Hand-over note: inspection ROV, after the visit to the harbour contractor

The customer inspects quay walls, dam faces and ship hulls. Divers do it now, slowly, and not below 50 m. They want a compact tethered underwater camera vehicle in an open protective frame, which two people can put over the side. We expect to sell 12 a year.

What they need:
- Work at 150 m in sea water, and in fresh water after re-trimming on deck. Sealed to IP68.
- At most 850 mm long, 750 mm wide and 600 mm high without the tether, to fit their van rack. At most 40 kg in air.
- At least 150 N of forward pull when held still. Dive at 0.4 m/s or more, with the vehicle pitching no more than 20°.
- A pilot's camera that can look at least 50° to each side, up and down from straight ahead.
- Their own zoom camera as well: 56 mm square, 101 mm long over its lens, with a 1/4-20 foot. Its aim is set on deck, over at least 25° in height.
- Light from two of the 100 V, 100 W G6.35 halogen bulbs they stock, 13 × 50 mm over the pins.
- Heading and depth for the pilot. Their 30 bar depth sensor has a G1/4 thread.
- 1 kg of extra instruments, weighed in water, on sea jobs.
- Their tether is 14 mm thick, with an aramid braid that takes the pull. It delivers 100 V DC and 1,250 W at the vehicle. They recover by it: 1,000 N, straight up or straight aft.
- A failed thruster must be changeable on deck with hand tools.

We are a small marine-equipment maker with machining, sheet and tube work, welding, assembly and a test tank. Our suppliers cover castings, mouldings, printed parts, rubber, optics, electronics and coatings.

The designer's answer:

**What the depth and the tether ask**

At 150 m the sea presses with 1025 × 9.81 × 150 = 1.51 MPa. The vehicle must float almost neutrally, so its mass is set by the water it displaces: about 33 litres, or 33.4 kg. Every litre of housing therefore costs a kilogram on deck. The other cases are a 1,000 N pull on the tether's braid, and a collision with a wall at full thrust.

**One dry hull behind a dome**

A flat bow window would be simpler. But light from water reaches a camera behind flat glass only within asin(1/1.33) = 49° of the window's normal, and the brief asks for 50°. So the bow is an acrylic dome, 180 mm across and 8 mm thick, with the camera turning about its centre. Its membrane stress is 1.51 × 90 / (2 × 8) = 8.5 MPa.

Behind it lies a 6061 tube, 190 mm across with a 5 mm wall. Even an endlessly long tube would buckle only at 2 × 69,000 / 0.91 × (5/185)³ = 3.0 MPa, twice the load. The stern cap carries the tether socket, eight other sockets, the depth sensor and the whole chassis. Static joints use O-rings squeezed by a fifth to a quarter.

**Where the customer's camera goes**

The zoom camera cannot share the dome with a moving camera. It gets its own housing on top, 126 mm across and 140 at its lid, hung on trunnions between two posts. A knob clamps it, and stops allow 15° above and below level.

**Four equal thrusters**

One vertical propeller on the centreline would blow straight onto the hull. Two upright thrusters, 380 mm apart, stand clear of it. Two stern thrusters, 410 mm apart, drive and steer. All four share drive, seals and housing. The propellers are left-handed to port and right-handed to starboard, so that the torques cancel.

Each 168 mm propeller should give about 85 N at 1,300 rpm and 1.35 N m, which is 184 W. The ideal power for that thrust is 85^1.5 / √(2 × 1025 × 0.0222) = 116 W, so the estimate is reasonable. A 58 mm motor alone gives 0.40 N m, under a third of the need. With a 4:1 planetary stage and 7% lost in it, the shaft gets 1.49 N m, and about 1.39 after the seals.

Two PTFE lip seals rated at 25 bar enclose an oil chamber. The sea pushes the 12 mm shaft inward with 1.51 × 113 = 171 N. Two 6903 ball bearings carry that plus the thrust, 256 N in all. Soft pads lead the motor's heat to the tail.

**Staying level in a dive**

The lift axes lie 53 mm ahead of the centre of mass. Moved back over it, the lift pods would run 19 mm into the tails of the stern pods. The centre of buoyancy is 28 mm above the centre of mass, so the righting moment is 33.4 × 9.81 × 0.028 = 9.2 N m times the sine of the pitch. The 102 N that the lift pair's current limit allows would tip the vehicle by 36°. The controller therefore reads the pitch and holds the pair to 44 N: 44 × 0.053 / 9.2 gives 15°.

**Turning the camera beside a compass**

Heading comes from a fluxgate compass, in its own can under the bow. More magnets moving near it would add to its error, so the gimbal's limit switches are optical. The ballast is 316 stainless, not mild steel.

Both axes use 0.15 N m gear motors with 20-tooth pinions. Tilt has 80 teeth, so 0.60 N m before losses, and is rated at 0.4. Camera, lens and focus ring weigh under 0.2 kg and hang at most 36 mm forward, which needs 0.07 N m. Pan has 196 teeth, so 1.47 N m before losses, and is rated at 0.5, against friction and wires. Potentiometers report both angles, and pins stop them at 58°.

**Frame, floats and trim**

Side plates would catch a cross current, so the frame is welded 6063 tube, 22 × 1.5 mm. If one bow loop hits a wall with 170 N and the skid takes it all, the moment is 170 × 0.103 = 17.5 N m. That is about 50 MPa at the vent hole under the front leg, against some 65 MPa for welded 6063. That is a steady push: a moving vehicle's blow, and the peak at the hole's edge, must be worked out before release.

Two sealed aluminium tubes, 80 mm across with 2 mm walls, lift from above; as endless tubes they would buckle at 2.6 MPa. Their 2 mm end caps, flat over the middle 30 mm, still need a sum of their own. Ballast lies between the skids. Four trim plates weigh 0.32 kg each in water. Two come off for fresh water.

**Pull, power and leads**

The braid is spliced to a shackle. While working, it holds an eye on the stern cap, level with the stern thrusters, so an aft pull does not pitch the vehicle. For level lifts on deck it moves to an eye over the centre of mass. The worst case is 1,000 N upward on the stern eye: its root sees 40,000 / 960 = 42 MPa, against some 115 MPa for welded 6061. Its two M5 screws see 1,000 × 48 / 13 / 2 = 1.85 kN each; even soft A4-50 ones yield only at 14.2 × 210 = 3.0 kN.

Four thrusters at 250 W, two lamps at 100 W and about 50 W of electronics would make 1,250 W, with nothing left for starts and reversals. At 5 A a thruster, these would reach 22.5 A, or 2,250 W, and black out the vehicle. So the driver boards stop each stern thruster at 3 A and each lift thruster at 1.5 A, and bring the lamps up over a second: 2 × 3 + 2 × 1.5 + 2.5 = 11.5 A. Starts and reversals are slower for it, and the lift pair falls to about 170 × 1.5 / 2.5 = 102 N, of which a steady dive uses 44 N. Each thruster and lamp has its own plug. Leads run along the hull under two ties, clear of the propellers.

**Making twelve a year**

No mould or die pays at this number. Housings are turned, and their seats are cut after welding, because welding distorts them. Lugs are laser-cut, saddles and trays are also bent; frame tubes are bent and notched in jigs. Propellers are printed in PA12, since twisted blades are slow to mill. Motors, bearings, seals, connectors, cameras and latches are bought.

**Assembly and service**

The frame is welded, leak-tested and coated. The chassis is built on the stern cap and slides into the hull, on four turned acetal guides that keep the pan wheel off the bow flange. The hull is then strapped into rubber-lined saddles. Can, dome, thrusters, upper camera, lamps, floats and leads follow.

A thruster leaves by two M6 bolts, its plug and the two lead ties. A lift thruster also needs the float above it unclipped.

**Check against the brief**

- 150 m and IP68: to be tested under pressure. The most stressed plain plate is the can's 10 mm lid, 1.25 × 1.51 × (84/10)² = 133 MPa, and blind screw holes may nearly double that locally, close to the 276 MPa at which 6061-T6 yields. So the lid must be made thicker before that test. The stern cap's 14 mm plate sees 79 MPa, about double at its holes.
- Size: met, 765 × 646 × 511 mm, with the upper camera at its worst angle; 784 mm long with the tow shackle laid aft.
- Protective frame: missed on top. The bow loops lead the dome by 63 mm, but the upper camera stands up to 166 mm above the frame's tubes, and needs a guard.
- Mass: met on the estimate, 33.4 kg, or 16.7 kg for each of two people.
- Forward pull: 170 N estimated, to be tested.
- Dive: about 0.5 m/s at 15° estimated, to be tested. The offset lift axes are the main weakness: most of the lift thrust cannot be used in a steady dive. The floats' front ends also lie over part of the lift propellers; the thrust lost there has yet to be calculated.
- Pilot's view: met, 55° each way.
- Zoom camera: met, 30° in all.
- Bulbs: they fit, 2.5 mm short of the glass. How hot pins and seals get at 100 W must still be measured.
- Depth: met, 15.1 bar on the 30 bar sensor, in a G1/4 thread.
- Heading: to be tested. Centre to centre, the compass is about 230 mm from the nearest thruster motor and 90 mm from the pan motor, and the tilt motor swings with the camera. All three can disturb it. If the pilot can't steer by it, the can must move farther off.
- Instruments: met in the sea, 1.28 kg with all trim plates off, if the instruments sit on the ballast tray in their place.
- Fresh water: to be tested. It takes about 0.82 kg of lift and two plates return 0.64 kg, which uses up nearly all the spare lift. If the vehicle sinks, a third plate comes off.
- Power: met by calculation, 11.5 A or 1,150 W with every thruster at its current limit.
- Recovery pull: met by calculation at the stern eye, which has the longer lever. To lift the vehicle out level, someone would first have to move the shackle by hand, leaning over the side with the vehicle off its strop, and could fall in. The instructions therefore have the vehicle hauled out by the stern eye, bow down, and the shackle moved only on deck; the vehicle's weight, 33.4 × 9.81 = 328 N, is a third of that eye's load case.
- Thruster change: met.

design.py (build123d, millimetres) builds the pieces and their assembly, and ends with product, the parts list, where each made piece names the folder of its shop programs. Its other words: bodies: what moves as one, the first standing still; joins: how the copies of a body hold; joints: a tree, each at 0 in the pose drawn; stops: copies that meet at the end of a range; couples: gears, screws, belts and cables; cables: drawn only; order: each copy with the way it comes from, and how far; show: about six seconds of the product at work; yearly: how many are made in a year; spec: the ratings, loads, sizes and flows of such a product; drives: what moves each axis; tools: tool points with their payload; balances: it walks, flies, swims or balances. Part 1 of 5:

FILE: design.py
"""Tethered inspection ROV for 150 m, in a welded tube frame. Port is +x, the bow is -y."""

import math
from dataclasses import dataclass

from build123d import *


PORT, AFT, UP = Vector(1, 0, 0), Vector(0, 1, 0), Vector(0, 0, 1)
SIDES = (1, -1)  # port, starboard

# Pressure hull; the dome's centre is at y = 0
HULL_Z, HULL_D, HULL_WALL = 237, 190, 5
HULL_R = HULL_D / 2
DOME_D, DOME_WALL, DOME_FLANGE_D, DOME_PLAY = 180, 8, 192, 0.5  # acrylic swells into the play
RING_D, RING_LIP, RING_LENGTH = 210, 6, 21
DOME_SEAT = RING_LIP + DOME_WALL
DOME_SEAL = (174, 3.5)  # O-ring, bore and cord
RING_SCREW_R, RING_SCREW_SEAT = 100.5, 5  # sunk in the ring's front, with their heads painted white
FLANGE_BACK, SEAM_Y, STERN_Y = 38, 82, 542
FLANGE_MOUTH, FLANGE_BORE = 164, 176
HULL_SEAT_D, HULL_SEAL = 181.5, (176, 3.5)  # H8/f7
HULL_MOUTH = (183, 12)  # diameter and length: the O-rings pass the screw holes unsqueezed
CAP_D, CAP_FLANGE, CAP_PLATE, CAP_SPIGOT, CAP_STEP = 198, 8, 14, 34, 14
CAP_GROOVES, CAP_SCREW_Z = (-20.5, -29), -8
JACK_R, CAP_KEY, CAP_KEY_Z, CAP_KEY_SEAT, KEY_SLOT = 93.6, (4, 10), -4, 7, (4.3, 7)  # M4 screws jack the cap off the tube's end; a pin in a slot clocks it
SPIGOT_PLAY = 0.05  # on the radius of each sealed spigot, with room for the anodising
PORT_CIRCLE = 60  # connectors on the stern cap
BOND_X, CAP_BOND_AT = 110, (-82, -6)  # the screws of the leads that carry the earth from stern cap to port lug, and from starboard lug to frame
EARTH_PAD = 14  # so wide the metal stays bare under each toothed washer, and is greased once the screw is tight
EYE_Y, EYE_RISE, EYE_R, EYE_T = 252, 18, 12, 8  # for lifting, over the centre of mass
TOW_PLATE, TOW_SCREW_X, TOW_REACH, TOW_T = (56, 26, 8), 18, 40, 10  # the eye for towing, on the stern cap; it reaches past the plugs
SHACKLE, SHACKLE_LEAN = (6, 12, 24), 110  # wire and pin, inside width, inside length; degrees above the bow
TETHER_D, STROP_D, BREAKOUT_D, BRAID_D = 14, 5, 17, 16
TETHER_BEND = 3 * TETHER_D
GRIP_Y, GRIP_R, GRIP_LEAN = 465, 115, 18  # holds the slack end of the tether and leads it aft, so many degrees to port
LEADS = {"lift": (-56, 8), "stern": (-15, 8), "lamp": (-75, 6), "can": (-90, 6), "upper": (55, 8), "bond": (-11, 3.5)}  # along the hull: degrees above its axis, diameter
TIE_Y, TIE_W, TIE_T = (345, 490), 7.6, 1.8  # they keep the leads out of the propellers

# Frame
TUBE, TUBE_WALL = 22, 1.5
NOTCH_LAND = 5  # a notched tube stops this short of the axis that it meets
SKID_X, SKID_Z = 150, TUBE / 2
BOW_Y, BOW_R, BOW_LEAN = -142, 110, 20
JOG_FROM, JOG_TO, BEND_R = 25, 109, 55
RAIL_X, RAIL_Z, CURL_Y = 312, 222, 601
LEG_Y, LEG_SLOPE, LEG_LANDING = (55, 422), 40, 20
CROSS_Y = (30, 495)
GUARD_Z, LIFT_X, LIFT_Y = 334, 190, 200
LIFT_GUARD_R = RAIL_X - LIFT_X
STERN_GUARD_Y, STERN_GUARD_R, STERN_GUARD_END = 525, GUARD_Z - RAIL_Z, 104
INSERT_HEAD = 2
LINER, LINER_FREE, SADDLE_T, SADDLE_W, SADDLE_AHEAD = 2, 2.5, 4, 48, 12  # the liner squeezed and free
SADDLE_R = HULL_R + LINER
EAR_W, EAR_RISE, EAR_X, EAR_BOLT_X = 16, 8, 123, 114
STRAP_T, STRAP_BEND, STRAP_DRAIN, STRAP_DRAIN_ANGLES = 3, 4, 4, (45, 60, 120, 135)
POST_X, POST_T, POST_W, POST_Y = SADDLE_R + SADDLE_T, 8, 30, 76
POST_FOOT, POST_SCREWS, POST_TAB, POST_HEAD = 2, (11, 26), 36, 44  # heights above the hull's axis; the head's diameter
LIFT_GUARD_END = POST_X + POST_T + INSERT_HEAD
BALLAST_Y, BALLAST_W, BALLAST_T, BALLAST_LIP = 260, 120, 3, 14
WEIGHT, KEEL_T, TRIM_T, WEIGHT_X, WEIGHT_BOLT_X = (114, 82), 8, 5, 58, (25, 95)  # one plate under the tray and two on it, each side
WEIGHT_Y, WEIGHT_SLOT = 257, 26  # where the vehicle floats level, and the travel for trimming
ANODE, ANODE_X, ANODE_PITCH = (20, 70, 10), 126, 44

# Floats
FLOAT_X, FLOAT_D, FLOAT_WALL, FLOAT_Y, FLOAT_LENGTH, FLOAT_CAP = 114, 80, 2, 241, 316, 26
PAD_T, PAD_FOOT, PAD_TAB = 4, (46, 14), (20, 28)  # the foot along the guard, the tab aft from its axis
BAND_T, BAND_W, BAND_AFT = 0.8, 12, 20
PAD_TOP = GUARD_Z + TUBE / 2 + PAD_T
FLOAT_Z = PAD_TOP + FLOAT_D / 2

# Thrusters: z runs from the nose's face toward the propeller, x toward the fin
LIFT_Z, STERN_X, STERN_Z, STERN_NOSE_Y = 306, 205, RAIL_Z, 467
POD_D, POD_WALL, POD_SEAT, NOSE_D = 80, 3, 64, 46
NOSE, BARREL, TAIL = 27, 128, 38
POD_BAND, POD_BAND_Z = (9, 0.6), (-58, -163)  # two clips round each stern pod: width and thickness, and their places
POD_SEAL, POD_SEAL_Z, POD_SPIGOT, NOSE_SCREW_R, NOSE_SCREW_Z = (60, 2.5), -33.5, 12, 36, -21
SHAFT_D, SHAFT_HEAD, SHAFT_END = 10, (19, 6), 68  # in the propeller; the head's diameter and length
LIP_SEAL, OIL_GAP, BACKING, BACKING_BORE = (12, 24, 7), 5, 2.5, 12.6  # each seal is backed right up to its lip
SEALS_BACK, SEAL_PRESS = -2 * LIP_SEAL[2] - OIL_GAP, 0.08  # the seal's case is so much larger than its bore
SHAFT_BEARING, BEARING_Z = (17, 30, 7), -24.5  # 6903, which passes the seals' land without touching it
BEARING_SEAT = 30.01  # the middle of H7, and masked in the anodising, so that the outer rings slide in
BEARING_BACK = BEARING_Z - 2 * SHAFT_BEARING[2]
SHAFT_BACK = BEARING_BACK - SHAFT_HEAD[1]
OIL_Z, OIL_SEAT, OIL_ANGLE = SEALS_BACK / 2, 25, 25
PLATE_Z, PLATE_D, PLATE_T, SLEEVE_D = -42, 48, 6, 56
OUTPUT_D, OUTPUT_L, DRIVE_KEY, KEY_SEAT, KEY_WAY = 10, 20, (3, 16), 1.8, (3.05, 1.4)  # DIN 6885 A: width and length, its seat's depth, the hub's way (D10)
GEARBOX, GEARBOX_PILOT, GEARBOX_PCD, GEARBOX_RATIO, MOTOR = (42, 26), 25, 35, 4, (58, 94)
GEARBOX_Z = PLATE_Z - PLATE_T
MOTOR_Z, OUTPUT_END = GEARBOX_Z - GEARBOX[1], GEARBOX_Z + OUTPUT_L
ENTRY_Z, ENTRY_X, ENTRY_WALL = -177, 33, 11
HEAT_PAD, TAIL_FLOOR, TAIL_WALL = (46, 58, 2.5), -170, 5  # two soft half rings that lead the motor's heat to the tail cap
PAD_GAP, MOTOR_ROOM, WEEP_D, WEEP_Z = 10, 1.5, 3, -41  # the way of a leak to its probe: between the pads, round the motor, and out from behind the bearings
LEAK_STRIP, STRIP_Z = (8, 90, 1), -145  # the probe of a pod that lies level, along the bottom of its barrel
COIL_D, COIL_BEND, MOTOR_PLUG = 3, 9, (8, 10, 6)  # the motor's coiled lead, which reaches out of the barrel's mouth
FIN_Z, FIN_L, FIN_T, FIN_TIP, FIN_BOLT_X, FIN_PITCH = -90, 48, 6, 82, 66, 26
HUB_Z, HUB_TOP, HUB_D, HUB_TOP_D, SPINNER_TIP = 1.5, 40.5, 44, 38, 83
THRUST_WASHER, PIN_Z, HUB_SQUEEZE = (10.1, 22, 2), 6.5, 0.2  # the nut squeezes the hub on the washer until it meets the shaft's step
PROPELLER_PITCH, BLADE_Z, BLADES, BLADE_EDGE = 95, 23, 3, 0.6  # about 85 N and 1.35 N m at 1300 rpm
BLADE = [(17, 28, 7), (30, 41, 6), (44, 58, 5), (58, 68, 4), (68, 61, 3.2), (76, 46, 2.6), (81, 28, 2.2), (84, 10, 1.8)]  # radius, chord, thickness

# Camera gimbal, about the dome's centre
SWING, STOP_SWING, TILT_DOWN = 55, 58, 10
MODULE, PINION, PAN_TEETH, TILT_TEETH, FACE, BACKLASH, PINION_HUB, PINION_SCREW_Z = 0.5, 20, 196, 80, 3, 0.07, (8, 3.5), -1.5
PAN_CENTRES, TILT_CENTRES = MODULE * (PAN_TEETH + PINION) / 2, MODULE * (TILT_TEETH + PINION) / 2
PIVOT_BEARING, BEARING_FLANGE, PIVOT_SEAT, PRESS = (5, 13, 4), (15, 1), 12.99, 0.02  # F695, in an M7 seat
YOKE_T, YOKE_X, YOKE_Z, YOKE_Y = 3, 41, -46, (-6, 10)
BASE_Z, BASE_T, BASE_W, BASE_FLOOR, BASE_SCREW_X = -50.5, 8, 87, 2, 28
PAN_WHEEL_Z, PAN_WHEEL_FRONT, WHEEL_BOSS, PAN_HUB, TILT_HUB = -63, 8, 0.5, 6.5, 4
PAN_STOP_R, PAN_SENSOR_R, PAN_POT_ANGLE, TILT_STOP_R, TILT_SENSOR_X = 16, 45, 116, 13, 36.5
WIRE_D, WIRE_TIE, WIRE_TIE_X = 2, (2.5, 0.9), (16, 32)  # the leads on the yoke are tied along its bridge, and leave it at the pan axis
CRADLE_X, CRADLE_T, CRADLE_R, WHEEL_SCREW_Y = 33, 3, 16.5, 11
SERVO, SERVO_SHAFT, SERVO_SCREW, POT, FLAT_DEPTH = (16, 28), (3, 10.5), 5.5, (13, 18), 0.5
CAMERA, CAMERA_Y, CAMERA_SCREWS = 30, (-14, 24), (-6, 8)
LENS_D, LENS_FRONT, COLLAR_D, COLLAR_Y, COLLAR_T, COLLAR_LUG = 38, 58, 66, -24, 6, 43

# Chassis, from the hull's axis
BULKHEAD_Y, BULKHEAD_D, BULKHEAD_T, WIRE_HOLE, WIRE_HOLES = 80, 170, 3, 14, [(28, 40), (0, 44), (-28, 40)]
TRAY_W, TRAY_T, TRAY_END, TRAY_SIDE, TRAY_SCREWS = 142, 2, 24, 12, [(x, 14) for x in (-42, -14, 14, 42)]
TRAY_Y = (BULKHEAD_Y + BULKHEAD_T, STERN_Y + CAP_FLANGE - CAP_PLATE)
ROD_D, ROD_R, GUIDE_L, GUIDE_NECK, GUIDE_PLAY = 6, 77.5, 13, (13, 4), 0.4
BOARD_T, STANDOFF, BOARD_EDGE = 1.6, 8, 4
DRIVER, CONTROL, CONTROL_Y = (66, 80), (120, 90), 142
DRIVER_X, DRIVER_Y = 34.5, (234, 318, 402)
DRIVER_POWER, DRIVER_MOTOR, DRIVER_SIGNAL = (23, 17.5), (23, -17.5), (-29, 0)  # terminals and socket
CONTROL_PLUGS = {"supply": (53, 18), "link": (53, -8), "sensors": (-53, 18), "housings": (-53, -10), "pan": (-28, -38), "camera": (0, -38), "tilt": (28, -38)}
CONTROL_DRIVERS = [(x, 38) for x in (20, -20, 40, -40, 0)]
CONVERTER, CONVERTER_PITCH, CONVERTER_AT = (57.9, 61, 12.7), (48.3, 50.8), (33, 477)  # the standard half-brick, with four M3 holes in its baseplate
FUSE_BLOCK, FUSE_BLOCK_AT, UNIT_PITCH = (44, 60, 22), (-33, 480), 48
CHOPPER, CHOPPER_AT = (50, 70, 22), (0, CONTROL_Y)  # under the tray

# Upper camera: z runs from its pivot toward the window, y is up
UPPER_Y, UPPER_Z, UPPER_DOWN, UPPER_RANGE = 68, 428, 12, (-3, 27)
UPPER_D, UPPER_BORE, UPPER_COLLAR_D = 126, 118, 140
UPPER_FRONT, UPPER_COLLAR, UPPER_JOINT, UPPER_LID, UPPER_FACE, LID_PLATE = 84, -18, -47, 14, 15, 10
UPPER_BLEND, UPPER_SEAT, UPPER_SEAL = (15, 12), (119, 14), (115, 2.5)  # the collar's flank, length and radius
LID_KEY, LID_KEY_AT, PRY_R, PRY_DEPTH, PRY_ANGLES = (3, 12), (0, -65), 65, 3, (0, 180)  # the lid goes on one way only, and is levered off
WINDOW_Y, WINDOW_D, WINDOW_T, APERTURE, WINDOW_SEAL = -9, 60, 10, 46, (50, 2)
BEZEL_D, BEZEL_BORE, BEZEL_T, BEZEL_SCREW_R = 75, 52, 5, 33
VENT_AT, SOCKET_ANGLE, SOCKET_Z = (-32, 38), -30, 24
SOCKET_BOSS, BOSS_FLANGE = (18, 11), (26, 2)
TRUNNION_D, TRUNNION_HEAD, UPPER_SPOT, STOP_R, WASHER_T = 26, (34, 12), 61.5, 12, 1.6
TRUNNION_L = POST_X - WASHER_T - UPPER_SPOT
LATCH_FLAT, LATCH_HOOK, LATCH_SCREWS, LATCH_PITCH = 69.5, UPPER_JOINT - 2, (-27, 6), 11
STILL_CAMERA, SLED_T, SLED_W = (56, 80), 2, 40
LID_FLOOR = UPPER_JOINT - UPPER_LID + LID_PLATE

# Lower can: z from the lid's underside
CAN_Y, CAN_D, CAN_H, CAN_WALL, CAN_FLOOR = 95, 176, 44, 4.5, 10
CAN_SEAT = (168, 13)  # diameter and depth
CAN_LID_D, CAN_LID_T, CAN_Z = 194, 10, 120
BRACKET_X, BRACKET_TIP, BRACKET_L, BRACKET_T, MOUNT_ANGLE = 58, 94, 76, 4, 20  # two angles on the front saddle carry the lid
CAN_SEAL, CAN_BOLT_R, CAN_LUG_Z, CAN_LUG_T = (164, 2.5), 92.5, -22, 8
CAN_SOCKET_ANGLE, CAN_SOCKET_Z, CAN_SPOT = 112, -23, 86.8  # in the wall, looking aft
COMPASS, COMPASS_PITCH = (60, 44, 15), 50

# Lamps: z runs from the stem along the beam, x toward the hull
LAMP_X, LAMP_Y, LAMP_DOWN, STEM_SPOT = 158, 30, 30, RING_D / 2
LAMP_TAIL_D, LAMP_TAIL, LAMP_D, LAMP_HEAD_D, LAMP_HEAD, LAMP_FRONT = 37, (-17, 11), 32, 46, 55, 77
GLASS, GLASS_Z, LAMP_SEAL, GLASS_SEAL = (34, 8), 66, (24, 2), (34, 2)
STEM_D, STEM_SEAT, STEM_END, STEM_NOTCH, STEM_SPIGOT, LAMP_PIN = 12, 17, 7.5, 11.5, (10, 10), (4, 24)
BULB, BULB_ROOM = (13, 50), 2.5  # a 100 W G6.35 capsule, over its pins; the room between its tip and the glass
REFLECTOR = ((7.5, 38), (14.5, GLASS_Z))  # a polished cone round the bulb
LAMP_SWING, LAMP_ENTRY_Z, LAMP_ENTRY_Y = 30, -5, 16
PIN_SPOT_D = 5  # the stop pin's drill starts on this spot face, which is flush with the pin's end

UNF_7_16, UNF_3_4, G_1_4, UNC_1_4 = (11.11, 1.27), (19.05, 1.588), (13.16, 1.337), (6.35, 1.27)  # diameter, pitch
COARSE = {2: 0.4, 2.5: 0.45, 3: 0.5, 4: 0.7, 5: 0.8, 6: 1, 8: 1.25}
CLEARANCE = {2: 2.2, 2.5: 2.7, 3: 3.4, 4: 4.5, 5: 5.5, 6: 6.6, 8: 8.2, UNF_7_16: 11.3, UNF_3_4: 19.5}
TOOTHED = {4: (4.3, 8, 0.5), 5: (5.3, 10, 0.6), 6: (6.4, 11, 0.7)}  # DIN 6798 A washers, which bite through paint and anodising
GROOVE = {2: 2.7, 2.5: 3.4, 3.5: 4.7}  # O-ring groove's width by cord; its depth is 0.8 cords


# ---------------------------------------------------------------- places and features

def polar(r, angle):
    return r * math.cos(math.radians(angle)), r * math.sin(math.radians(angle))


def at(origin, z=UP, x=None):
    """A place whose z axis points the given way."""
    return Plane(origin=origin, x_dir=x, z_dir=z).location


def way(place, x, y, z):
    """A direction of that place, in the frame round it."""
    return (place * Pos(x, y, z)).position - place.position


def radial(r, z, *angles):
    """Places on a cylinder, looking outward."""
    return [at((*polar(r, a), z), (*polar(1, a), 0), -UP) for a in angles]


def around(count, start=0):
    return [start + 360 * k / count for k in range(count)]


def on_face(z, points, looking=1):
    return [at((x, y, z), UP * looking, PORT) for x, y in points]


def pitch_circle(r, count, start=0, centre=(0, 0)):
    return [(centre[0] + x, centre[1] + y) for x, y in (polar(r, a) for a in around(count, start))]


@dataclass(frozen=True)
class Drill:
    """A kind of hole, going down from its place: d to the depth deep, tapped to the depth thread."""
    d: float
    deep: float
    tap: float = 0
    pitch: float = 0
    thread: float = 0
    sink: float = 0
    flat: bool = False
    ream: bool = False


def tapped(size, thread):
    d, pitch = size if isinstance(size, tuple) else (size, COARSE[size])
    return Drill(round(d - pitch + 0.004, 2 if d < 3 else 1), thread + 1.6 * pitch, d, pitch, thread)


def tapped_through(size, wall):
    return tapped(size, wall + 2.2 * tapped(size, wall).pitch)


def clearance(d, wall, sunk=False):
    return Drill(CLEARANCE[d], wall + 1, sink=2.24 * d if sunk else 0)


def drill(features):
    """Cuts each kind of hole at its places."""
    for kind, places in features:
        r, mouth = kind.d / 2, (kind.tap or kind.d) / 2
        top = [(kind.sink / 2 + 0.5, 0.5), (mouth, mouth - kind.sink / 2)] if kind.sink else [(mouth, 0.5)]
        thread = [(mouth, -kind.thread), (r, -kind.thread)] if kind.tap else []
        outline = [(0, 0.5), *top, *thread, (r, -kind.deep), (0, -kind.deep - (0 if kind.flat else 0.6 * r))]
        tool = Solid.revolve(Face(Wire.make_polygon([(x, 0, z) for x, z in outline])), 360, Axis.Z)
        add([tool.moved(place) for place in places], mode=Mode.SUBTRACT)


def section(*corners):
    """Half of a turned piece, as (r, z), (r, z, "C", chamfer) or (r, z, "R", radius)."""
    with BuildSketch(Plane.XZ) as half:
        Polygon(*[corner[:2] for corner in corners], align=None)
        for r, z, how, size in (corner for corner in corners if len(corner) == 4):
            (chamfer if how == "C" else fillet)(half.vertices().sort_by_distance((r, z, 0))[0], size)
    return half.sketch


def disc(d, z0, z1, bore=0, mode=Mode.ADD):
    revolve(section((bore / 2, z0), (d / 2, z0), (d / 2, z1), (bore / 2, z1)), Axis.Z, mode=mode)


def seal_groove(seal, z):
    """A groove from z upward, for an O-ring that sits on its floor."""
    bore, cord = seal
    disc(bore + 2 * cord, z, z + GROOVE[cord], bore, Mode.SUBTRACT)


def seal_place(seal, z):
    return Pos(0, 0, z + GROOVE[seal[1]] / 2)


def face_groove(seal):
    """Inner and outer radius and depth of a face seal's groove."""
    bore, cord = seal
    return bore / 2, bore / 2 + GROOVE[cord], 0.8 * cord


def folded(plane, t, start, heading, *steps):
    """A bent sheet's section along its middle line: a step is a flat's length, or a bend (degrees to the left, inner radius)."""
    point, ahead, faces = Vector(*start), Vector(*polar(1, heading)), []
    for step in steps:
        left = UP.cross(ahead)
        edge = Edge.make_line(point - left * t / 2, point + left * t / 2)
        if isinstance(step, tuple):
            angle, radius = step
            centre = point + left * math.copysign(radius + t / 2, angle)
            faces.append(Face.revolve(edge, abs(angle), Axis(centre, UP * angle)))
            point, ahead = centre + (point - centre).rotate(Axis.Z, angle), ahead.rotate(Axis.Z, angle)
        else:
            faces.append(Face.extrude(edge, ahead * step))
            point += ahead * step
    with BuildSketch(plane) as sheet:
        add(faces)
    return sheet.sketch


def arc_slot(plane, r, middle, sweep, width):
    with BuildSketch(plane) as slot:
        SlotArc(Edge.make_circle(r, start_angle=middle - sweep / 2, end_angle=middle + sweep / 2), width)
    return slot.sketch


def loop(plane, circles, t):
    """The section of a band that is drawn tight round circles (x, y, r), listed counterclockwise."""
    pairs = list(zip(circles, circles[1:] + circles[:1]))
    normals = [math.degrees(math.atan2(b[1] - a[1], b[0] - a[0]) - math.acos((a[2] - b[2]) / math.dist(a[:2], b[:2]))) for a, b in pairs]

    def rim(grow):
        point, edges = lambda circle, angle: Vector(*circle[:2]) + Vector(*polar(circle[2] + grow, angle)), []
        for k, (a, b) in enumerate(pairs):
            wrap = (normals[k] - normals[k - 1]) % 360
            if a[2] + grow:
                edges.append(Edge.make_three_point_arc(*(point(a, normals[k - 1] + share * wrap) for share in (0, 0.5, 1))))
            edges.append(Edge.make_line(point(a, normals[k]), point(b, normals[k])))
        return Face(Wire(edges))

    with BuildSketch(plane) as band:
        add(rim(t))
        add(rim(0), mode=Mode.SUBTRACT)
    return band.sketch


def bends(corners, radii):
    """The bends of a tube through these corners: start, heading, side, degrees, radius. Two that follow without a straight are one."""
    points, found = [Vector(*corner) for corner in corners], []
    for a, b, c, radius in zip(points, points[1:], points[2:], radii):
        ahead, onward = (b - a).normalized(), (c - b).normalized()
        angle = ahead.get_angle(onward)
        start = b - ahead * radius * math.tan(math.radians(angle / 2))
        if found and (on_bend(found[-1], 1) - start).length < 1e-3:
            found[-1] = (*found[-1][:3], found[-1][3] + angle, radius)
        else:
            found.append((start, ahead, (onward - ahead * ahead.dot(onward)).normalized(), angle, radius))
    return found


def on_bend(bend, share):
    start, ahead, side, angle, radius = bend
    across, along = polar(radius, angle * share)
    return start + ahead * along + side * (radius - across)


def frame_tube(corners, radii):
    """Sweeps the frame's tube through the corners."""
    point, edges = Vector(*corners[0]), []
    for bend in bends(corners, radii):
        edges += [Edge.make_line(point, bend[0]), Edge.make_three_point_arc(*(on_bend(bend, share) for share in (0, 0.5, 1)))]
        point = on_bend(bend, 1)
    path = Wire([*edges, Edge.make_line(point, corners[-1])])
    with BuildSketch(Plane(origin=corners[0], z_dir=path.tangent_at(0))) as wall:
        Circle(TUBE / 2)
        Circle(TUBE / 2 - TUBE_WALL, mode=Mode.SUBTRACT)
    sweep(wall.sketch, path)


def notch(point, axis, curved=False):
    """Where a tube meets another, whose axis passes through the point."""
    return Drill(TUBE + 0.5 * curved, TUBE + 10, flat=True), [at(Vector(*point) + axis * (TUBE / 2 + 5), axis)]


def vents(*holes):
    """Under each notch a hole joins the tubes' hollows, so that the frame breathes while it is welded."""
    return Drill(5, 4), [at(Vector(*point) + toward * TUBE / 2, toward) for point, toward in holes]


def involute(teeth):
    """A spur gear with a tooth on +x."""
    pitch = MODULE * teeth / 2
    base, root, tip = pitch * math.cos(math.radians(20)), pitch - 1.25 * MODULE, pitch + MODULE
    roll = lambda r: math.sqrt((r / base) ** 2 - 1) - math.acos(base / r)
    half = lambda r: 90 / teeth + math.degrees(roll(pitch) - roll(max(r, base)) - BACKLASH / 2 / pitch)
    flank, edges = (max(base, root), pitch, tip), []
    for a in around(teeth):
        for side in (-1, 1):
            edges.append(Edge.make_three_point_arc(*(polar(r, a + side * half(r)) for r in flank)))
            if base > root:
                edges.append(Edge.make_line(*(polar(r, a + side * half(r)) for r in (root, base))))
        edges.append(Edge.make_three_point_arc(*(polar(tip, a + k * half(tip)) for k in (-1, 0, 1))))
        edges.append(Edge.make_three_point_arc(*(polar(root, a + turn) for turn in (half(root), 180 / teeth, 360 / teeth - half(root)))))
    return Face(Wire(edges))


def meshing(teeth, angle, facing, turned=0):
    """Where a pinion stands that meshes at this angle with a wheel which is turned so far. Its set screw faces about the given way."""
    phase = angle + (angle - turned) * teeth / PINION + 180 + 180 / PINION
    return Pos(*polar(MODULE * (teeth + PINION) / 2, angle)) * Rot(0, 0, facing + math.remainder(phase - facing, 360 / PINION))


# ---------------------------------------------------------------- frame

def leg_point(r, side=1, y=0):
    """A point of a leg's sloping part, r from the hull's axis."""
    across, down = polar(r, LEG_SLOPE)
    return Vector(side * across, y, HULL_Z - down)


def rail_path(side):
    """From the rear leg round the stern curl, along the skid, round the bow loop and back to the stern guard."""
    landing = leg_point(SADDLE_R + SADDLE_T + LEG_LANDING, side, LEG_Y[1])
    curl = Vector(side * SKID_X, CURL_Y, landing.Z)
    rise, lean = polar(2 * BOW_R, BOW_LEAN)
    top_x, top_z = side * (SKID_X + lean), SKID_Z + rise
    corners = [landing + (curl - landing).normalized() * NOTCH_LAND, curl, (side * SKID_X, CURL_Y, SKID_Z), (side * SKID_X, BOW_Y, SKID_Z),
               (top_x, BOW_Y, top_z), (top_x, JOG_FROM, top_z), (side * RAIL_X, JOG_TO, RAIL_Z), (side * RAIL_X, STERN_GUARD_Y - NOTCH_LAND, RAIL_Z)]
    return corners, [BEND_R, BEND_R, BOW_R, BOW_R, BEND_R, BEND_R]


def rail_holes(side):
    landing = leg_point(SADDLE_R + SADDLE_T + LEG_LANDING, side, LEG_Y[1])
    skid = lambda y: (side * SKID_X, y, SKID_Z)
    return [notch(landing, leg_point(1, side) - leg_point(0)), notch((side * RAIL_X, STERN_GUARD_Y, RAIL_Z), UP, curved=True),
            vents(*[(skid(y), UP) for y in (*LEG_Y, STERN_GUARD_Y)], *[(skid(y), -PORT * side) for y in CROSS_Y], ((side * RAIL_X, LIFT_Y, RAIL_Z), UP))]


def make_port_rail():
    with BuildPart() as rail:
        frame_tube(*rail_path(1))
        drill(rail_holes(1))
    return rail.part


def make_starboard_rail():
    with BuildPart() as rail:
        add(make_port_rail())
        mirror(about=Plane.YZ, mode=Mode.REPLACE)
    return rail.part


LEG_FOOT = Vector(SKID_X, 0, SKID_Z)
LEG_PATH = [(0, 0, NOTCH_LAND), leg_point(SKID_X / math.cos(math.radians(LEG_SLOPE))) - LEG_FOOT, leg_point(SADDLE_R + SADDLE_T) - LEG_FOOT], [BEND_R]
LEG_HOLES = [notch((0, 0, 0), AFT)]


def make_leg():
    with BuildPart() as leg:
        frame_tube(*LEG_PATH)
        drill(LEG_HOLES)
    return leg.part


def guard_path(radius, arm):
    """A half circle about the origin, with two straight arms toward -x."""
    return [(-arm, -radius, 0), (radius, -radius, 0), (radius, radius, 0), (-arm, radius, 0)], [radius, radius]


LIFT_GUARD_PATH = guard_path(LIFT_GUARD_R, LIFT_X - LIFT_GUARD_END)
LIFT_GUARD_HOLES = [vents(((LIFT_GUARD_R, 0, 0), -UP))]
STERN_GUARD_PATH = guard_path(STERN_GUARD_R, RAIL_X - STERN_GUARD_R - STERN_GUARD_END)
STERN_GUARD_HOLES = [vents(((STERN_GUARD_R, 0, 0), UP))]


def make_lift_guard():
    with BuildPart() as guard:
        frame_tube(*LIFT_GUARD_PATH)
        drill(LIFT_GUARD_HOLES)
    return guard.part


def make_stern_guard():
    with BuildPart() as guard:
        frame_tube(*STERN_GUARD_PATH)
        drill(STERN_GUARD_HOLES)
    return guard.part


CROSS_SPAN, GUARD_POST_SPAN, STERN_POST_SPAN = 2 * SKID_X, GUARD_Z - RAIL_Z, RAIL_Z - STERN_GUARD_R - SKID_Z
CROSS_HOLES = [notch((0, 0, 0), AFT), notch((0, 0, CROSS_SPAN), AFT)]
GUARD_POST_HOLES = [notch((0, 0, 0), AFT), notch((0, 0, GUARD_POST_SPAN), AFT, curved=True)]
STERN_POST_HOLES = [notch((0, 0, 0), AFT), notch((0, 0, STERN_POST_SPAN), PORT)]


def strut(span, notches):
    with BuildPart() as tube:
        disc(TUBE, NOTCH_LAND, span - NOTCH_LAND, TUBE - 2 * TUBE_WALL)
        drill(notches)
    return tube.part


def make_cross_tube():
    return strut(CROSS_SPAN, CROSS_HOLES)


def make_guard_post():
    return strut(GUARD_POST_SPAN, GUARD_POST_HOLES)


def make_stern_post():
    return strut(STERN_POST_SPAN, STERN_POST_HOLES)


TUBE_SPIGOT = TUBE / 2 - TUBE_WALL - 0.1
INSERT_L = 18
INSERT_HOLES = [(tapped_through(6, INSERT_L), on_face(INSERT_HEAD, [(0, 0)]))]


def make_tube_cap():
    with BuildPart() as cap:
        revolve(section((0, -5), (TUBE_SPIGOT, -5, "C", 0.5), (TUBE_SPIGOT, 0), (TUBE / 2, 0), (TUBE / 2, 5, "R", 4), (0, 5)), Axis.Z)
    return cap.part


def make_tube_insert():
    """The frame's last opening; a plug under the post's screw seals it after the leak test."""
    with BuildPart() as insert:
        end = INSERT_HEAD - INSERT_L
        revolve(section((0, end), (TUBE_SPIGOT, end, "C", 0.5), (TUBE_SPIGOT, 0), (TUBE / 2, 0), (TUBE / 2, INSERT_HEAD, "C", 0.3), (0, INSERT_HEAD)), Axis.Z)
        drill(INSERT_HOLES)
    return insert.part


SADDLE_Y = [y - SADDLE_AHEAD for y in LEG_Y]
EAR_TOP = EAR_RISE + 2 * SADDLE_T
EAR_BOLTS = [(side * EAR_BOLT_X, EAR_W / 2) for side in SIDES]
SADDLE_POST_SCREWS = [at((side * SADDLE_R, POST_Y - SADDLE_Y[0], z), -PORT * side) for side in SIDES for z in POST_SCREWS]
SADDLE_HOLES = [(clearance(5, SADDLE_T), on_face(EAR_TOP, EAR_BOLTS)), (clearance(5, SADDLE_T, sunk=True), SADDLE_POST_SCREWS)]


def make_saddle():
    """About the hull's axis, from y = 0 aft: ears for the strap, and tabs for the camera posts."""
    middle, ear = SADDLE_R + SADDLE_T / 2, EAR_X - SADDLE_R - 2 * SADDLE_T
    with BuildPart() as saddle:
        extrude(folded(Plane.XZ, SADDLE_T, (-middle, POST_TAB), -90, POST_TAB, (180, SADDLE_R), POST_TAB), SADDLE_W, dir=AFT)
        with BuildSketch(Plane.YZ):  # relief between ear and tab
            with Locations((0, EAR_RISE)):
                Rectangle(EAR_W + SADDLE_T, POST_TAB, align=Align.MIN)
            with Locations((EAR_W + SADDLE_T / 2, EAR_RISE)):
                SlotOverall(2.5 * SADDLE_T, SADDLE_T, rotation=90)
        extrude(amount=EAR_X, both=True, mode=Mode.SUBTRACT)
        for side in SIDES:
            extrude(folded(Plane.XZ, SADDLE_T, (side * middle, EAR_RISE), 90, (-side * 90, SADDLE_T), ear), EAR_W, dir=AFT)
        drill(SADDLE_HOLES)
    return saddle.part


STRAP_FLAT, STRAP_EAR = 4, EAR_TOP + STRAP_T  # the ears close on the saddle's, which sets the liners' squeeze
STRAP_REACH = SADDLE_R + STRAP_T + STRAP_BEND
STRAP_END = math.degrees(math.atan2(STRAP_FLAT, STRAP_REACH) + math.asin((STRAP_EAR + STRAP_BEND) / math.hypot(STRAP_FLAT, STRAP_REACH)))
STRAP_HOLES = [(Drill(STRAP_DRAIN, STRAP_T + 1), [Rot(90, 0, 0) * place for place in radial(SADDLE_R + STRAP_T, -EAR_W / 2, *STRAP_DRAIN_ANGLES)])]


def make_hull_strap():
    ear = EAR_X - polar(STRAP_REACH, STRAP_END)[0] - polar(STRAP_FLAT, STRAP_END)[1]
    knee = (90 - STRAP_END, STRAP_BEND)
    with BuildPart() as strap:
        extrude(folded(Plane.XZ, STRAP_T, (-EAR_X, STRAP_EAR - STRAP_T / 2), 0, ear, knee, STRAP_FLAT, (2 * STRAP_END - 180, SADDLE_R), STRAP_FLAT, knee, ear), EAR_W, dir=AFT)
        with Locations(*on_face(STRAP_EAR, EAR_BOLTS)):
            Hole(CLEARANCE[5] / 2, STRAP_T + 1)
        drill(STRAP_HOLES)
    return strap.part


SADDLE_LINER_ARC, STRAP_LINER_ARC = 170, 140


def liner(arc, width):
    """A rubber strip that lies under the hull's axis."""
    # Cut from ribbed sheet of 40 Shore A, and drawn plain
    with BuildPart() as strip:
        extrude(folded(Plane.XZ, LINER_FREE, polar(SADDLE_R - LINER_FREE / 2, -90 - arc / 2), -arc / 2, (arc, SADDLE_R - LINER_FREE)), width, dir=AFT)
    return strip.part


def make_saddle_liner():
    return liner(SADDLE_LINER_ARC, SADDLE_W)


def make_strap_liner():
    return liner(STRAP_LINER_ARC, EAR_W)


POST_SLOT = (STOP_R, 90 - sum(UPPER_RANGE) / 2, UPPER_RANGE[1] - UPPER_RANGE[0] - 1.5, 6.4)  # the stop's play gives the last 1.5°
POST_HOLES = [(clearance(8, POST_T), on_face(POST_T, [(0, 0)])),
              (tapped_through(5, POST_T), on_face(POST_T, [(POST_Y - UPPER_Y, HULL_Z + z - UPPER_Z) for z in POST_SCREWS]))]
POST_GUARD_AT = [(LIFT_Y - LIFT_GUARD_R - UPPER_Y, GUARD_Z - UPPER_Z)]  # sunk on both faces, so that either post lies flush toward the hull
POST_SUNK_HOLES = [(clearance(6, POST_T / 2, sunk=True), on_face(POST_T, POST_GUARD_AT) + on_face(0, POST_GUARD_AT, -1))]


def make_camera_post():
    """About the upper camera's pivot; x is aft, y is up."""
    with BuildPart() as post:
        with BuildSketch() as outline:
            with Locations((POST_Y - UPPER_Y, 0)):
                RectangleRounded(POST_W, UPPER_Z - HULL_Z - POST_FOOT, 3, align=(Align.CENTER, Align.MAX))
            Circle(POST_HEAD / 2 + 1)
            fillet(outline.vertices().sort_by_distance((POST_Y - UPPER_Y - POST_W / 2, -POST_HEAD / 2, 0))[0], 6)
        extrude(amount=POST_T)
        extrude(arc_slot(Plane.XY, *POST_SLOT), POST_T, mode=Mode.SUBTRACT)  # the camera's stops
        drill(POST_HOLES + POST_SUNK_HOLES)
    return post.part


def make_float_pad():
    """Under the float's axis, on the guard's; x is outboard."""
    with BuildPart() as pad:
        with BuildSketch() as outline:
            with Locations((-PAD_TAB[0] / 2, -PAD_FOOT[1] / 2)):
                Rectangle(*PAD_FOOT, align=Align.MIN)
                Rectangle(PAD_TAB[0], PAD_TAB[1] + PAD_FOOT[1] / 2, align=Align.MIN)
            fillet(outline.vertices(), 2)
        extrude(amount=PAD_T / 2, both=True)
    return pad.part


WEIGHT_BOLTS = [[(side * x, WEIGHT_Y - BALLAST_Y) for side in SIDES] for x in WEIGHT_BOLT_X]  # inboard, outboard
ANODE_BOLTS = [(side * ANODE_X, end * ANODE_PITCH / 2) for side in SIDES for end in SIDES]


def make_ballast_tray():
    """A channel whose web lies on both skids, underside at z = 0."""
    web, bend = BALLAST_W - 4 * BALLAST_T, (-90, BALLAST_T)
    with BuildPart() as tray:
        start = (BALLAST_T / 2 - BALLAST_W / 2, -BALLAST_T - BALLAST_LIP)
        extrude(folded(Plane.YZ, BALLAST_T, start, 90, BALLAST_LIP, bend, web, bend, BALLAST_LIP), SKID_X - TUBE / 2 - 2, both=True)
        with BuildSketch():
            RectangleRounded(2 * SKID_X + 4, web - 2 * BALLAST_T, 4)
        extrude(amount=BALLAST_T)
        with BuildSketch():
            with Locations(*[(x, 0) for row in WEIGHT_BOLTS for x, _ in row]):
                SlotCenterToCenter(WEIGHT_SLOT, CLEARANCE[6], rotation=90)
        extrude(amount=BALLAST_T, mode=Mode.SUBTRACT)
        with Locations(*on_face(BALLAST_T, ANODE_BOLTS)):
            Hole(CLEARANCE[4] / 2, BALLAST_T)
    return tray.part


KEEL_HOLES = [(tapped_through(6, KEEL_T), on_face(KEEL_T, [(x - WEIGHT_X, 0) for x in WEIGHT_BOLT_X]))]  # its bolts stand in it as studs
TRIM_HOLES = [(Drill(d, TRIM_T + 1), on_face(TRIM_T, [(x - WEIGHT_X, 0)])) for x, d in zip(WEIGHT_BOLT_X, (CLEARANCE[6], 12.5))]  # the larger drops over a nut, against turning


def weight(t, holes):
    with BuildPart() as plate:
        with BuildSketch():
            RectangleRounded(*WEIGHT, 6)
        extrude(amount=t)
        drill(holes)
    return plate.part


def make_keel_weight():
    return weight(KEEL_T, KEEL_HOLES)


def make_trim_weight():
    """All four are for sea water; two come off for fresh."""
    return weight(TRIM_T, TRIM_HOLES)


# ---------------------------------------------------------------- pressure hull; z runs aft, y is up

HULL_BORE_R, HULL_LENGTH = HULL_R - HULL_WALL, STERN_Y - SEAM_Y
RING_SCREWS = pitch_circle(RING_SCREW_R, 8, 22.5)
CAP_SCREWS = around(8, 22.5)
RING_HOLES = [(Drill(7.5, RING_SCREW_SEAT, flat=True), on_face(0, RING_SCREWS, -1)), (clearance(4, RING_LENGTH - RING_SCREW_SEAT), on_face(RING_SCREW_SEAT, RING_SCREWS, -1))]
FLANGE_HOLES = [(tapped(4, 11), on_face(RING_LENGTH, RING_SCREWS, -1))]
STEM_HOLES = [(Drill(STEM_SPIGOT[0], STEM_SPIGOT[1] + 1, ream=True), radial(STEM_SPOT, LAMP_Y, 0, 180))]
HULL_HOLES = [(clearance(5, HULL_WALL, sunk=True), radial(HULL_R, HULL_LENGTH + CAP_SCREW_Z, *CAP_SCREWS))]


def make_dome():
    outer, inner, rim = DOME_D / 2, DOME_D / 2 - DOME_WALL, DOME_FLANGE_D / 2 - DOME_PLAY
    with BuildPart() as dome:
        with BuildSketch(Plane.XZ):
            with BuildLine():
                RadiusArc((0, -inner), (inner, 0), -inner)
                Polyline((inner, 0), (inner, DOME_SEAT - 1), (inner + 1, DOME_SEAT), (rim, DOME_SEAT), (rim, RING_LIP), (outer, RING_LIP), (outer, 0))
                RadiusArc((outer, 0), (0, -outer), outer)
                Line((0, -outer), (0, -inner))
            make_face()
        revolve(axis=Axis.Z)
    return dome.part


def make_dome_ring():
    lip, recess = DOME_D / 2 + 1, DOME_FLANGE_D / 2 + 0.15
    with BuildPart() as ring:
        revolve(section((lip, 0, "C", 1), (RING_D / 2, 0, "R", 5), (RING_D / 2, RING_LENGTH, "C", 0.4), (recess, RING_LENGTH, "C", 0.5), (recess, RING_LIP),
                        (lip, RING_LIP, "C", 0.5)), Axis.Z)
        drill(RING_HOLES)
    return ring.part


def make_bow_flange():
    pilot, spigot, mouth, bore = DOME_FLANGE_D / 2, HULL_BORE_R - 0.2, FLANGE_MOUTH / 2, FLANGE_BORE / 2
    inner, outer, deep = face_groove(DOME_SEAL)
    with BuildPart() as flange:
        revolve(section((mouth, DOME_SEAT, "C", 0.5), (pilot, DOME_SEAT, "C", 0.5), (pilot, RING_LENGTH), (RING_D / 2, RING_LENGTH, "C", 0.4), (RING_D / 2, FLANGE_BACK, "C", 0.4),
                        (HULL_R, FLANGE_BACK), (HULL_R, SEAM_Y, "C", 1.5), (spigot, SEAM_Y), (spigot, SEAM_Y + 4), (spigot - 0.5, SEAM_Y + 4),
                        (bore, SEAM_Y - 1),  # leads the chassis in
                        (bore, RING_LENGTH + 7), (mouth, RING_LENGTH + 1)), Axis.Z)
        disc(2 * outer, DOME_SEAT, DOME_SEAT + deep, 2 * inner, Mode.SUBTRACT)
        drill(FLANGE_HOLES + STEM_HOLES)
    return flange.part


def make_hull_tube():
    seat, mouth, end = HULL_SEAT_D / 2, HULL_MOUTH[0] / 2, HULL_LENGTH
    with BuildPart() as tube:
        revolve(section((HULL_BORE_R, 0, "C", 0.5), (HULL_R, 0, "C", 1.5), (HULL_R, end, "C", 0.4), (mouth, end, "C", 0.4), (mouth, end - HULL_MOUTH[1]),
                        (seat, end - HULL_MOUTH[1] - 2.8),  # 15° lead-in
                        (seat, end - CAP_SPIGOT - 2), (HULL_BORE_R, end - CAP_SPIGOT - 2)), Axis.Z)
        with Locations((0, HULL_R, end)):
            Box(KEY_SLOT[0], 3 * HULL_WALL, KEY_SLOT[1], align=(Align.CENTER, Align.CENTER, Align.MAX), mode=Mode.SUBTRACT)
        drill(HULL_HOLES)
    return tube.part


# Connectors in the stern cap, each with the angle at which its lead leaves: they are aimed in plain holes and drawn up by nuts
CAP_SOCKETS = [(polar(PORT_CIRCLE, a), a) for a in (225, 315, 195, 345, 255, 285, 140)] + [((0, -41), 270)]  # four thrusters, two lamps, upper camera, can
TETHER_PORT, DEPTH_PORT, VENT_PORT, HULL_ANODE_Y = (0, 50), polar(PORT_CIRCLE, 40), (-28, 55), 13
GRIP_AT = polar(GRIP_R, 90 + GRIP_LEAN)
TETHER_AT = (GRIP_AT[0] + 2 * TETHER_BEND, GRIP_AT[1])  # where the tether passes the cap's rim
TOW_Y = STERN_Z - HULL_Z  # the tether pulls in the line of the stern thrusters
TOW_SCREWS = [(side * TOW_SCREW_X, 0) for side in SIDES]
EARTH_POINTS = [((-26, 36), 90), ((-29, -29), -50), ((29, -29), -130)]  # the tether's core, the loads to port and those to starboard
HULL_ANODE_SCREWS = [(side * ANODE_PITCH / 2, HULL_ANODE_Y) for side in SIDES]
RODS = [polar(ROD_R, angle) for angle in (60, 120, 225, 315)]
CAP_OUTER_HOLES = [(clearance(UNF_7_16, CAP_PLATE), on_face(CAP_FLANGE, [point for point, _ in CAP_SOCKETS])), (clearance(UNF_3_4, CAP_PLATE), on_face(CAP_FLANGE, [TETHER_PORT])),
                   (tapped_through(UNF_7_16, CAP_PLATE), on_face(CAP_FLANGE, [VENT_PORT])), (tapped_through(G_1_4, CAP_PLATE), on_face(CAP_FLANGE, [DEPTH_PORT])),
                   (tapped(4, 7.5), on_face(CAP_FLANGE, HULL_ANODE_SCREWS)), (tapped_through(4, CAP_FLANGE), on_face(CAP_FLANGE, pitch_circle(JACK_R, 3, 30))),
                   (tapped(5, 9.3), on_face(CAP_FLANGE, [*((x, TOW_Y) for x, _ in TOW_SCREWS), CAP_BOND_AT]))]
CAP_INNER_HOLES = [(tapped(4, 10), on_face(-CAP_STEP, RODS, -1)), (tapped(4, 7.5), on_face(CAP_FLANGE - CAP_PLATE, TRAY_SCREWS + [point for point, _ in EARTH_POINTS], -1))]
CAP_PILOT_R = HULL_MOUTH[0] / 2 - 0.1
CAP_RIM_HOLES = [(tapped(5, 10), radial(CAP_PILOT_R, CAP_SCREW_Z, *CAP_SCREWS)), (Drill(CAP_KEY[0] - PRESS, CAP_KEY_SEAT + 1, ream=True), radial(CAP_PILOT_R, CAP_KEY_Z, 90))]


def make_stern_cap():
    spigot, bore, floor = HULL_SEAT_D / 2 - SPIGOT_PLAY, HULL_SEAL[0] / 2 - 3, CAP_FLANGE - CAP_PLATE
    with BuildPart() as cap:
        revolve(section((0, CAP_FLANGE), (CAP_D / 2, CAP_FLANGE, "R", 3), (CAP_D / 2, 0, "C", 0.4), (CAP_PILOT_R, 0), (CAP_PILOT_R, 0.5 - HULL_MOUTH[1]),
                        (spigot, -1 - HULL_MOUTH[1]), (spigot, 2 - CAP_SPIGOT), (spigot - 0.7, -CAP_SPIGOT),
                        (bore, -CAP_SPIGOT, "C", 0.5), (bore, -CAP_STEP), (ROD_R - 5.5, -CAP_STEP, "C", 0.5), (ROD_R - 5.5, floor), (0, floor)), Axis.Z)
        for z in CAP_GROOVES:
            seal_groove(HULL_SEAL, z)
        drill(CAP_OUTER_HOLES + CAP_INNER_HOLES + CAP_RIM_HOLES)
    return cap.part


def make_lift_lug():
    """Across the hull, about its axis."""
    bolt, middle = LIFT_X - FIN_BOLT_X, LIFT_Z + FIN_Z - HULL_Z
    with BuildPart() as lug:
        with BuildSketch():
            with Locations((bolt + 14, middle)):
                RectangleRounded(bolt, FIN_L, 8, align=(Align.MAX, Align.CENTER))
            Circle(HULL_R, mode=Mode.SUBTRACT)
            with Locations(*[(bolt, middle + end * FIN_PITCH / 2) for end in SIDES]):
                Circle(CLEARANCE[6] / 2, mode=Mode.SUBTRACT)
        extrude(amount=FIN_T / 2, both=True)
    return lug.part


def lap_plate(root, bolt, tip):
    with BuildPart() as plate:
        with BuildSketch() as outline:
            with Locations((root, 0)):
                Rectangle(tip - root, FIN_L, align=(Align.MIN, Align.CENTER))
            fillet(outline.vertices().group_by(Axis.X)[-1], 8)
            with Locations(*[(bolt, end * FIN_PITCH / 2) for end in SIDES]):
                Circle(CLEARANCE[6] / 2, mode=Mode.SUBTRACT)
        extrude(amount=FIN_T / 2, both=True)
    return plate.part

def make_stern_lug():
    """Along the hull, above the thruster's fin."""
    with BuildPart() as lug:
        add(lap_plate(math.sqrt(HULL_R**2 - (HULL_Z - STERN_Z - 1.5 * FIN_T) ** 2), STERN_X - FIN_BOLT_X, STERN_X - FIN_BOLT_X + 14))
        with Locations((BOND_X, 0, FIN_T / 2)):
            Hole(CLEARANCE[5] / 2, FIN_T)
    return lug.part


GRIP_THREAD = (20, 1.5)


def make_grip_lug():
    """Open at the top, so that the tether lifts out once its grip is drawn aft."""
    with BuildPart() as lug:
        with BuildSketch():
            with Locations((0, GRIP_R - 18)):
                SlotOverall(72, 36, rotation=90)
            Circle(HULL_R, mode=Mode.SUBTRACT)
            with Locations((0, GRIP_R)):
                Circle(GRIP_THREAD[0] / 2 + 0.3, mode=Mode.SUBTRACT)
                Rectangle(TETHER_D + 1, 20, align=(Align.CENTER, Align.MIN), mode=Mode.SUBTRACT)
        extrude(amount=EYE_T)
    return lug.part


EYE_HOLES = [(Drill(SHACKLE[0] + 0.5, EYE_T + 1), on_face(EYE_T / 2, [(0, EYE_RISE)]))]


def make_tether_eye():
    """It stands fore and aft on the hull's back, with flanks at 45°."""
    apex, toe = EYE_RISE + EYE_R * math.sqrt(2), 3
    with BuildPart() as eye:
        with BuildSketch() as outline:
            Polygon((toe - apex, 0), (apex - toe, 0), (apex - toe, toe), (0, apex), (toe - apex, toe), align=None)
            fillet(outline.vertices().sort_by(Axis.Y)[-1], EYE_R)
        extrude(amount=EYE_T / 2, both=True)
        drill(EYE_HOLES)
    return eye.part


TOW_PLATE_HOLES = [(clearance(5, TOW_PLATE[2]), on_face(TOW_PLATE[2], TOW_SCREWS))]
TOW_EYE_HOLES = [(Drill(SHACKLE[0] + 0.5, TOW_T + 1), on_face(TOW_T / 2, [(0, TOW_REACH)]))]


def make_tow_plate():
    """The tow eye's foot, screwed to the stern cap."""
    with BuildPart() as plate:
        with BuildSketch():
            RectangleRounded(*TOW_PLATE[:2], 6)
        extrude(amount=TOW_PLATE[2])
        drill(TOW_PLATE_HOLES)
    return plate.part


def make_tow_eye():
    """It stands upright on its plate, welded along both sides."""
    with BuildPart() as eye:
        with BuildSketch():
            Rectangle(2 * EYE_R, TOW_REACH, align=(Align.CENTER, Align.MIN))
            with Locations((0, TOW_REACH)):
                Circle(EYE_R)
        extrude(amount=TOW_T / 2, both=True)
        drill(TOW_EYE_HOLES)
    return eye.part


# ---------------------------------------------------------------- chassis, from the hull's axis at the dome's centre

def board_holes(size):
    return [(a * (size[0] / 2 - BOARD_EDGE), b * (size[1] / 2 - BOARD_EDGE)) for a in SIDES for b in SIDES]


SLOTS = [Pos(side * DRIVER_X, y, STANDOFF) * Rot(0, 0, 90 - 90 * side) for y in DRIVER_Y[::-1] for side in SIDES]  # stern, lift, then lamps and video
CONTROL_SLOT = Pos(0, CONTROL_Y, STANDOFF)
STANDOFFS = [tuple((slot * Pos(*hole)).position)[:2] for slot, size in [*((slot, DRIVER) for slot in SLOTS), (CONTROL_SLOT, CONTROL)] for hole in board_holes(size)]
UNIT_HOLES = [(0, end * UNIT_PITCH / 2) for end in SIDES]
CONVERTER_HOLES = [(a * CONVERTER_PITCH[0] / 2, b * CONVERTER_PITCH[1] / 2) for a in SIDES for b in SIDES]
UNIT_SCREWS = [(x + dx, y + dy) for (x, y), holes in ((CONVERTER_AT, CONVERTER_HOLES), (FUSE_BLOCK_AT, UNIT_HOLES)) for dx, dy in holes]
CHOPPER_SCREWS = [(CHOPPER_AT[0], CHOPPER_AT[1] + dy) for _, dy in UNIT_HOLES]
STANDOFF_D = 4.2
TRAY_HOLES = [(Drill(STANDOFF_D, TRAY_T + 1), on_face(0, STANDOFFS))]


def make_tray():
    """Its top is z = 0. The ends fold up to bulkhead and stern cap, the sides fold down."""
    (front, back), t = TRAY_Y, TRAY_T
    with BuildPart() as tray:
        end = TRAY_END - t
        extrude(folded(Plane.YZ, t, (front + t / 2, TRAY_END), -90, end, (90, t), back - front - 4 * t, (90, t), end), TRAY_W / 2 - 4 * t, both=True)
        middle = Plane.XZ.offset(-(front + back - 30) / 2)
        extrude(folded(middle, t, (t / 2 - TRAY_W / 2, -2 * t - TRAY_SIDE), 90, TRAY_SIDE, (-90, t), TRAY_W - 4 * t, (-90, t), TRAY_SIDE), (back - front - 50) / 2, both=True)
        for y, way_in, size in ((front, -AFT, 3), (back, AFT, 4)):
            with Locations(*[at((x, y, z), way_in) for x, z in TRAY_SCREWS]):
                Hole(CLEARANCE[size] / 2, t)
        with Locations(*on_face(0, UNIT_SCREWS + CHOPPER_SCREWS)):
            Hole(CLEARANCE[3] / 2, t)
        drill(TRAY_HOLES)
    return tray.part


BASE_SCREWS = [(side * BASE_SCREW_X, BASE_Z - BASE_T / 2) for side in SIDES]
BULKHEAD_HOLES = [(tapped_through(3, BULKHEAD_T), on_face(BULKHEAD_T, TRAY_SCREWS))]


def make_bulkhead():
    with BuildPart() as plate:
        with BuildSketch():
            Circle(BULKHEAD_D / 2)
            with Locations(*RODS, *BASE_SCREWS):
                Circle(CLEARANCE[3] / 2, mode=Mode.SUBTRACT)
            with Locations(*WIRE_HOLES):
                Circle(WIRE_HOLE / 2, mode=Mode.SUBTRACT)
        extrude(amount=BULKHEAD_T)
        drill(BULKHEAD_HOLES)
    return plate.part


ROD_LENGTH, ROD_STUD = STERN_Y - CAP_STEP - TRAY_Y[0], 8
ROD_HOLES = [(tapped(3, 8), on_face(0, [(0, 0)], -1))]


def make_chassis_rod():
    with BuildPart() as rod:
        revolve(section((0, 0), (ROD_D / 2, 0, "C", 0.3), (ROD_D / 2, ROD_LENGTH), (2, ROD_LENGTH), (2, ROD_LENGTH + ROD_STUD, "C", 0.5), (0, ROD_LENGTH + ROD_STUD)), Axis.Z)
        disc(ROD_D, ROD_LENGTH, ROD_LENGTH + 1.6, 3, Mode.SUBTRACT)  # thread relief
        drill(ROD_HOLES)
    return rod.part


GUIDE_R = HULL_BORE_R - GUIDE_PLAY - ROD_R
GUIDE_BORE = [(Drill(ROD_D - 0.1, GUIDE_L + 2, ream=True), on_face(0, [(0, 0)], -1))]


def make_chassis_guide():
    """Four of them, pressed on the rods behind the bulkhead, ride in the tube's bore: they keep the chassis centred all the way in, so that the pan wheel clears the bow flange."""
    neck, shoulder = GUIDE_NECK[0] / 2, GUIDE_NECK[1]
    with BuildPart() as guide:
        revolve(section((0, 0), (neck, 0), (neck, shoulder), (GUIDE_R, shoulder, "C", 2.5), (GUIDE_R, GUIDE_L, "C", 0.8), (0, GUIDE_L)), Axis.Z)
        drill(GUIDE_BORE)
    return guide.part


def circuit_board(size):
    with BuildPart() as board:
        with BuildSketch():
            Rectangle(*size)
            with Locations(*board_holes(size)):
                Circle(1.6, mode=Mode.SUBTRACT)
        extrude(amount=BOARD_T)
    return board.part


def make_driver_board():
    return circuit_board(DRIVER)


def make_control_board():
    return circuit_board(CONTROL)


# ---------------------------------------------------------------- gimbal, about the dome's centre

def limit_angle(r):
    """A limit switch trips at the flag's leading edge, so it stands half a flag beyond the end of the swing."""
    return SWING + math.degrees(FLAG[0] / 2 / r)


POT_THREAD, SERVO_PILOT, STOP_PIN, SENSOR_D, FLAG = (6, 0.5), 5, 3, 4, (4, 3.5)
FLAG_SEAT = 1  # so deep the tilt flag stands in the cradle, on the drill's cone
PAN_MOTOR_AT, PAN_POT_AT = polar(PAN_CENTRES, 90), polar(PAN_CENTRES, PAN_POT_ANGLE)
PAN_SENSORS = [polar(PAN_SENSOR_R, 90 + side * limit_angle(PAN_SENSOR_R)) for side in SIDES]
PAN_SLOT = (PAN_STOP_R, 90, 2 * STOP_SWING - 2, STOP_PIN + 0.6)  # the pin's play gives the last 2°
PAN_MOTOR_SCREWS = on_face(-BASE_T, [(side * SERVO_SCREW, PAN_CENTRES) for side in SIDES], -1)
BASE_POCKETS = [(PAN_MOTOR_AT, SERVO[0] + 0.5), (PAN_POT_AT, POT[0] + 0.5)]
BASE_HOLES = [(Drill(PIVOT_SEAT, BASE_T + 2, ream=True), on_face(0, [(0, 0)])), (Drill(SENSOR_D + 0.1, BASE_T + 1), on_face(0, PAN_SENSORS)),
              (Drill(SERVO_PILOT + 0.1, BASE_FLOOR + 1), on_face(BASE_FLOOR - BASE_T, [PAN_MOTOR_AT])),
              (tapped_through(POT_THREAD, BASE_FLOOR), on_face(BASE_FLOOR - BASE_T, [PAN_POT_AT]))]
BASE_JIG_HOLES = [(clearance(2, BASE_FLOOR, sunk=True), PAN_MOTOR_SCREWS), (tapped(3, 9), [at((x, BULKHEAD_Y, -BASE_T / 2), AFT) for x, _ in BASE_SCREWS])]


def make_pan_base():
    """Its top is z = 0; the narrow nose lets the lens look down."""
    nose, half = PIVOT_BEARING[1] / 2 + 2.5, BASE_W / 2
    with BuildPart() as base:
        with BuildSketch() as outline:
            Polygon((nose, 0), (half, 17), (half, BULKHEAD_Y), (-half, BULKHEAD_Y), (-half, 17), (-nose, 0), align=None)
            fillet(outline.vertices().group_by(Axis.Y)[1], 5)
            Circle(nose)
        extrude(amount=-BASE_T)
        extrude(arc_slot(Plane.XY, *PAN_SLOT), -BASE_T, mode=Mode.SUBTRACT)  # hard stops
        for point, d in BASE_POCKETS:
            with Locations(point):
                Hole(d / 2, BASE_T - BASE_FLOOR)
        drill(BASE_HOLES + BASE_JIG_HOLES)
    return base.part


YOKE_OUT = YOKE_X + YOKE_T
TILT_SENSORS = [polar(TILT_STOP_R, 180 + side * limit_angle(TILT_STOP_R)) for side in SIDES]
TILT_MOTOR_SCREWS = [at((YOKE_X, 0, side * SERVO_SCREW - TILT_CENTRES), -PORT) for side in SIDES]
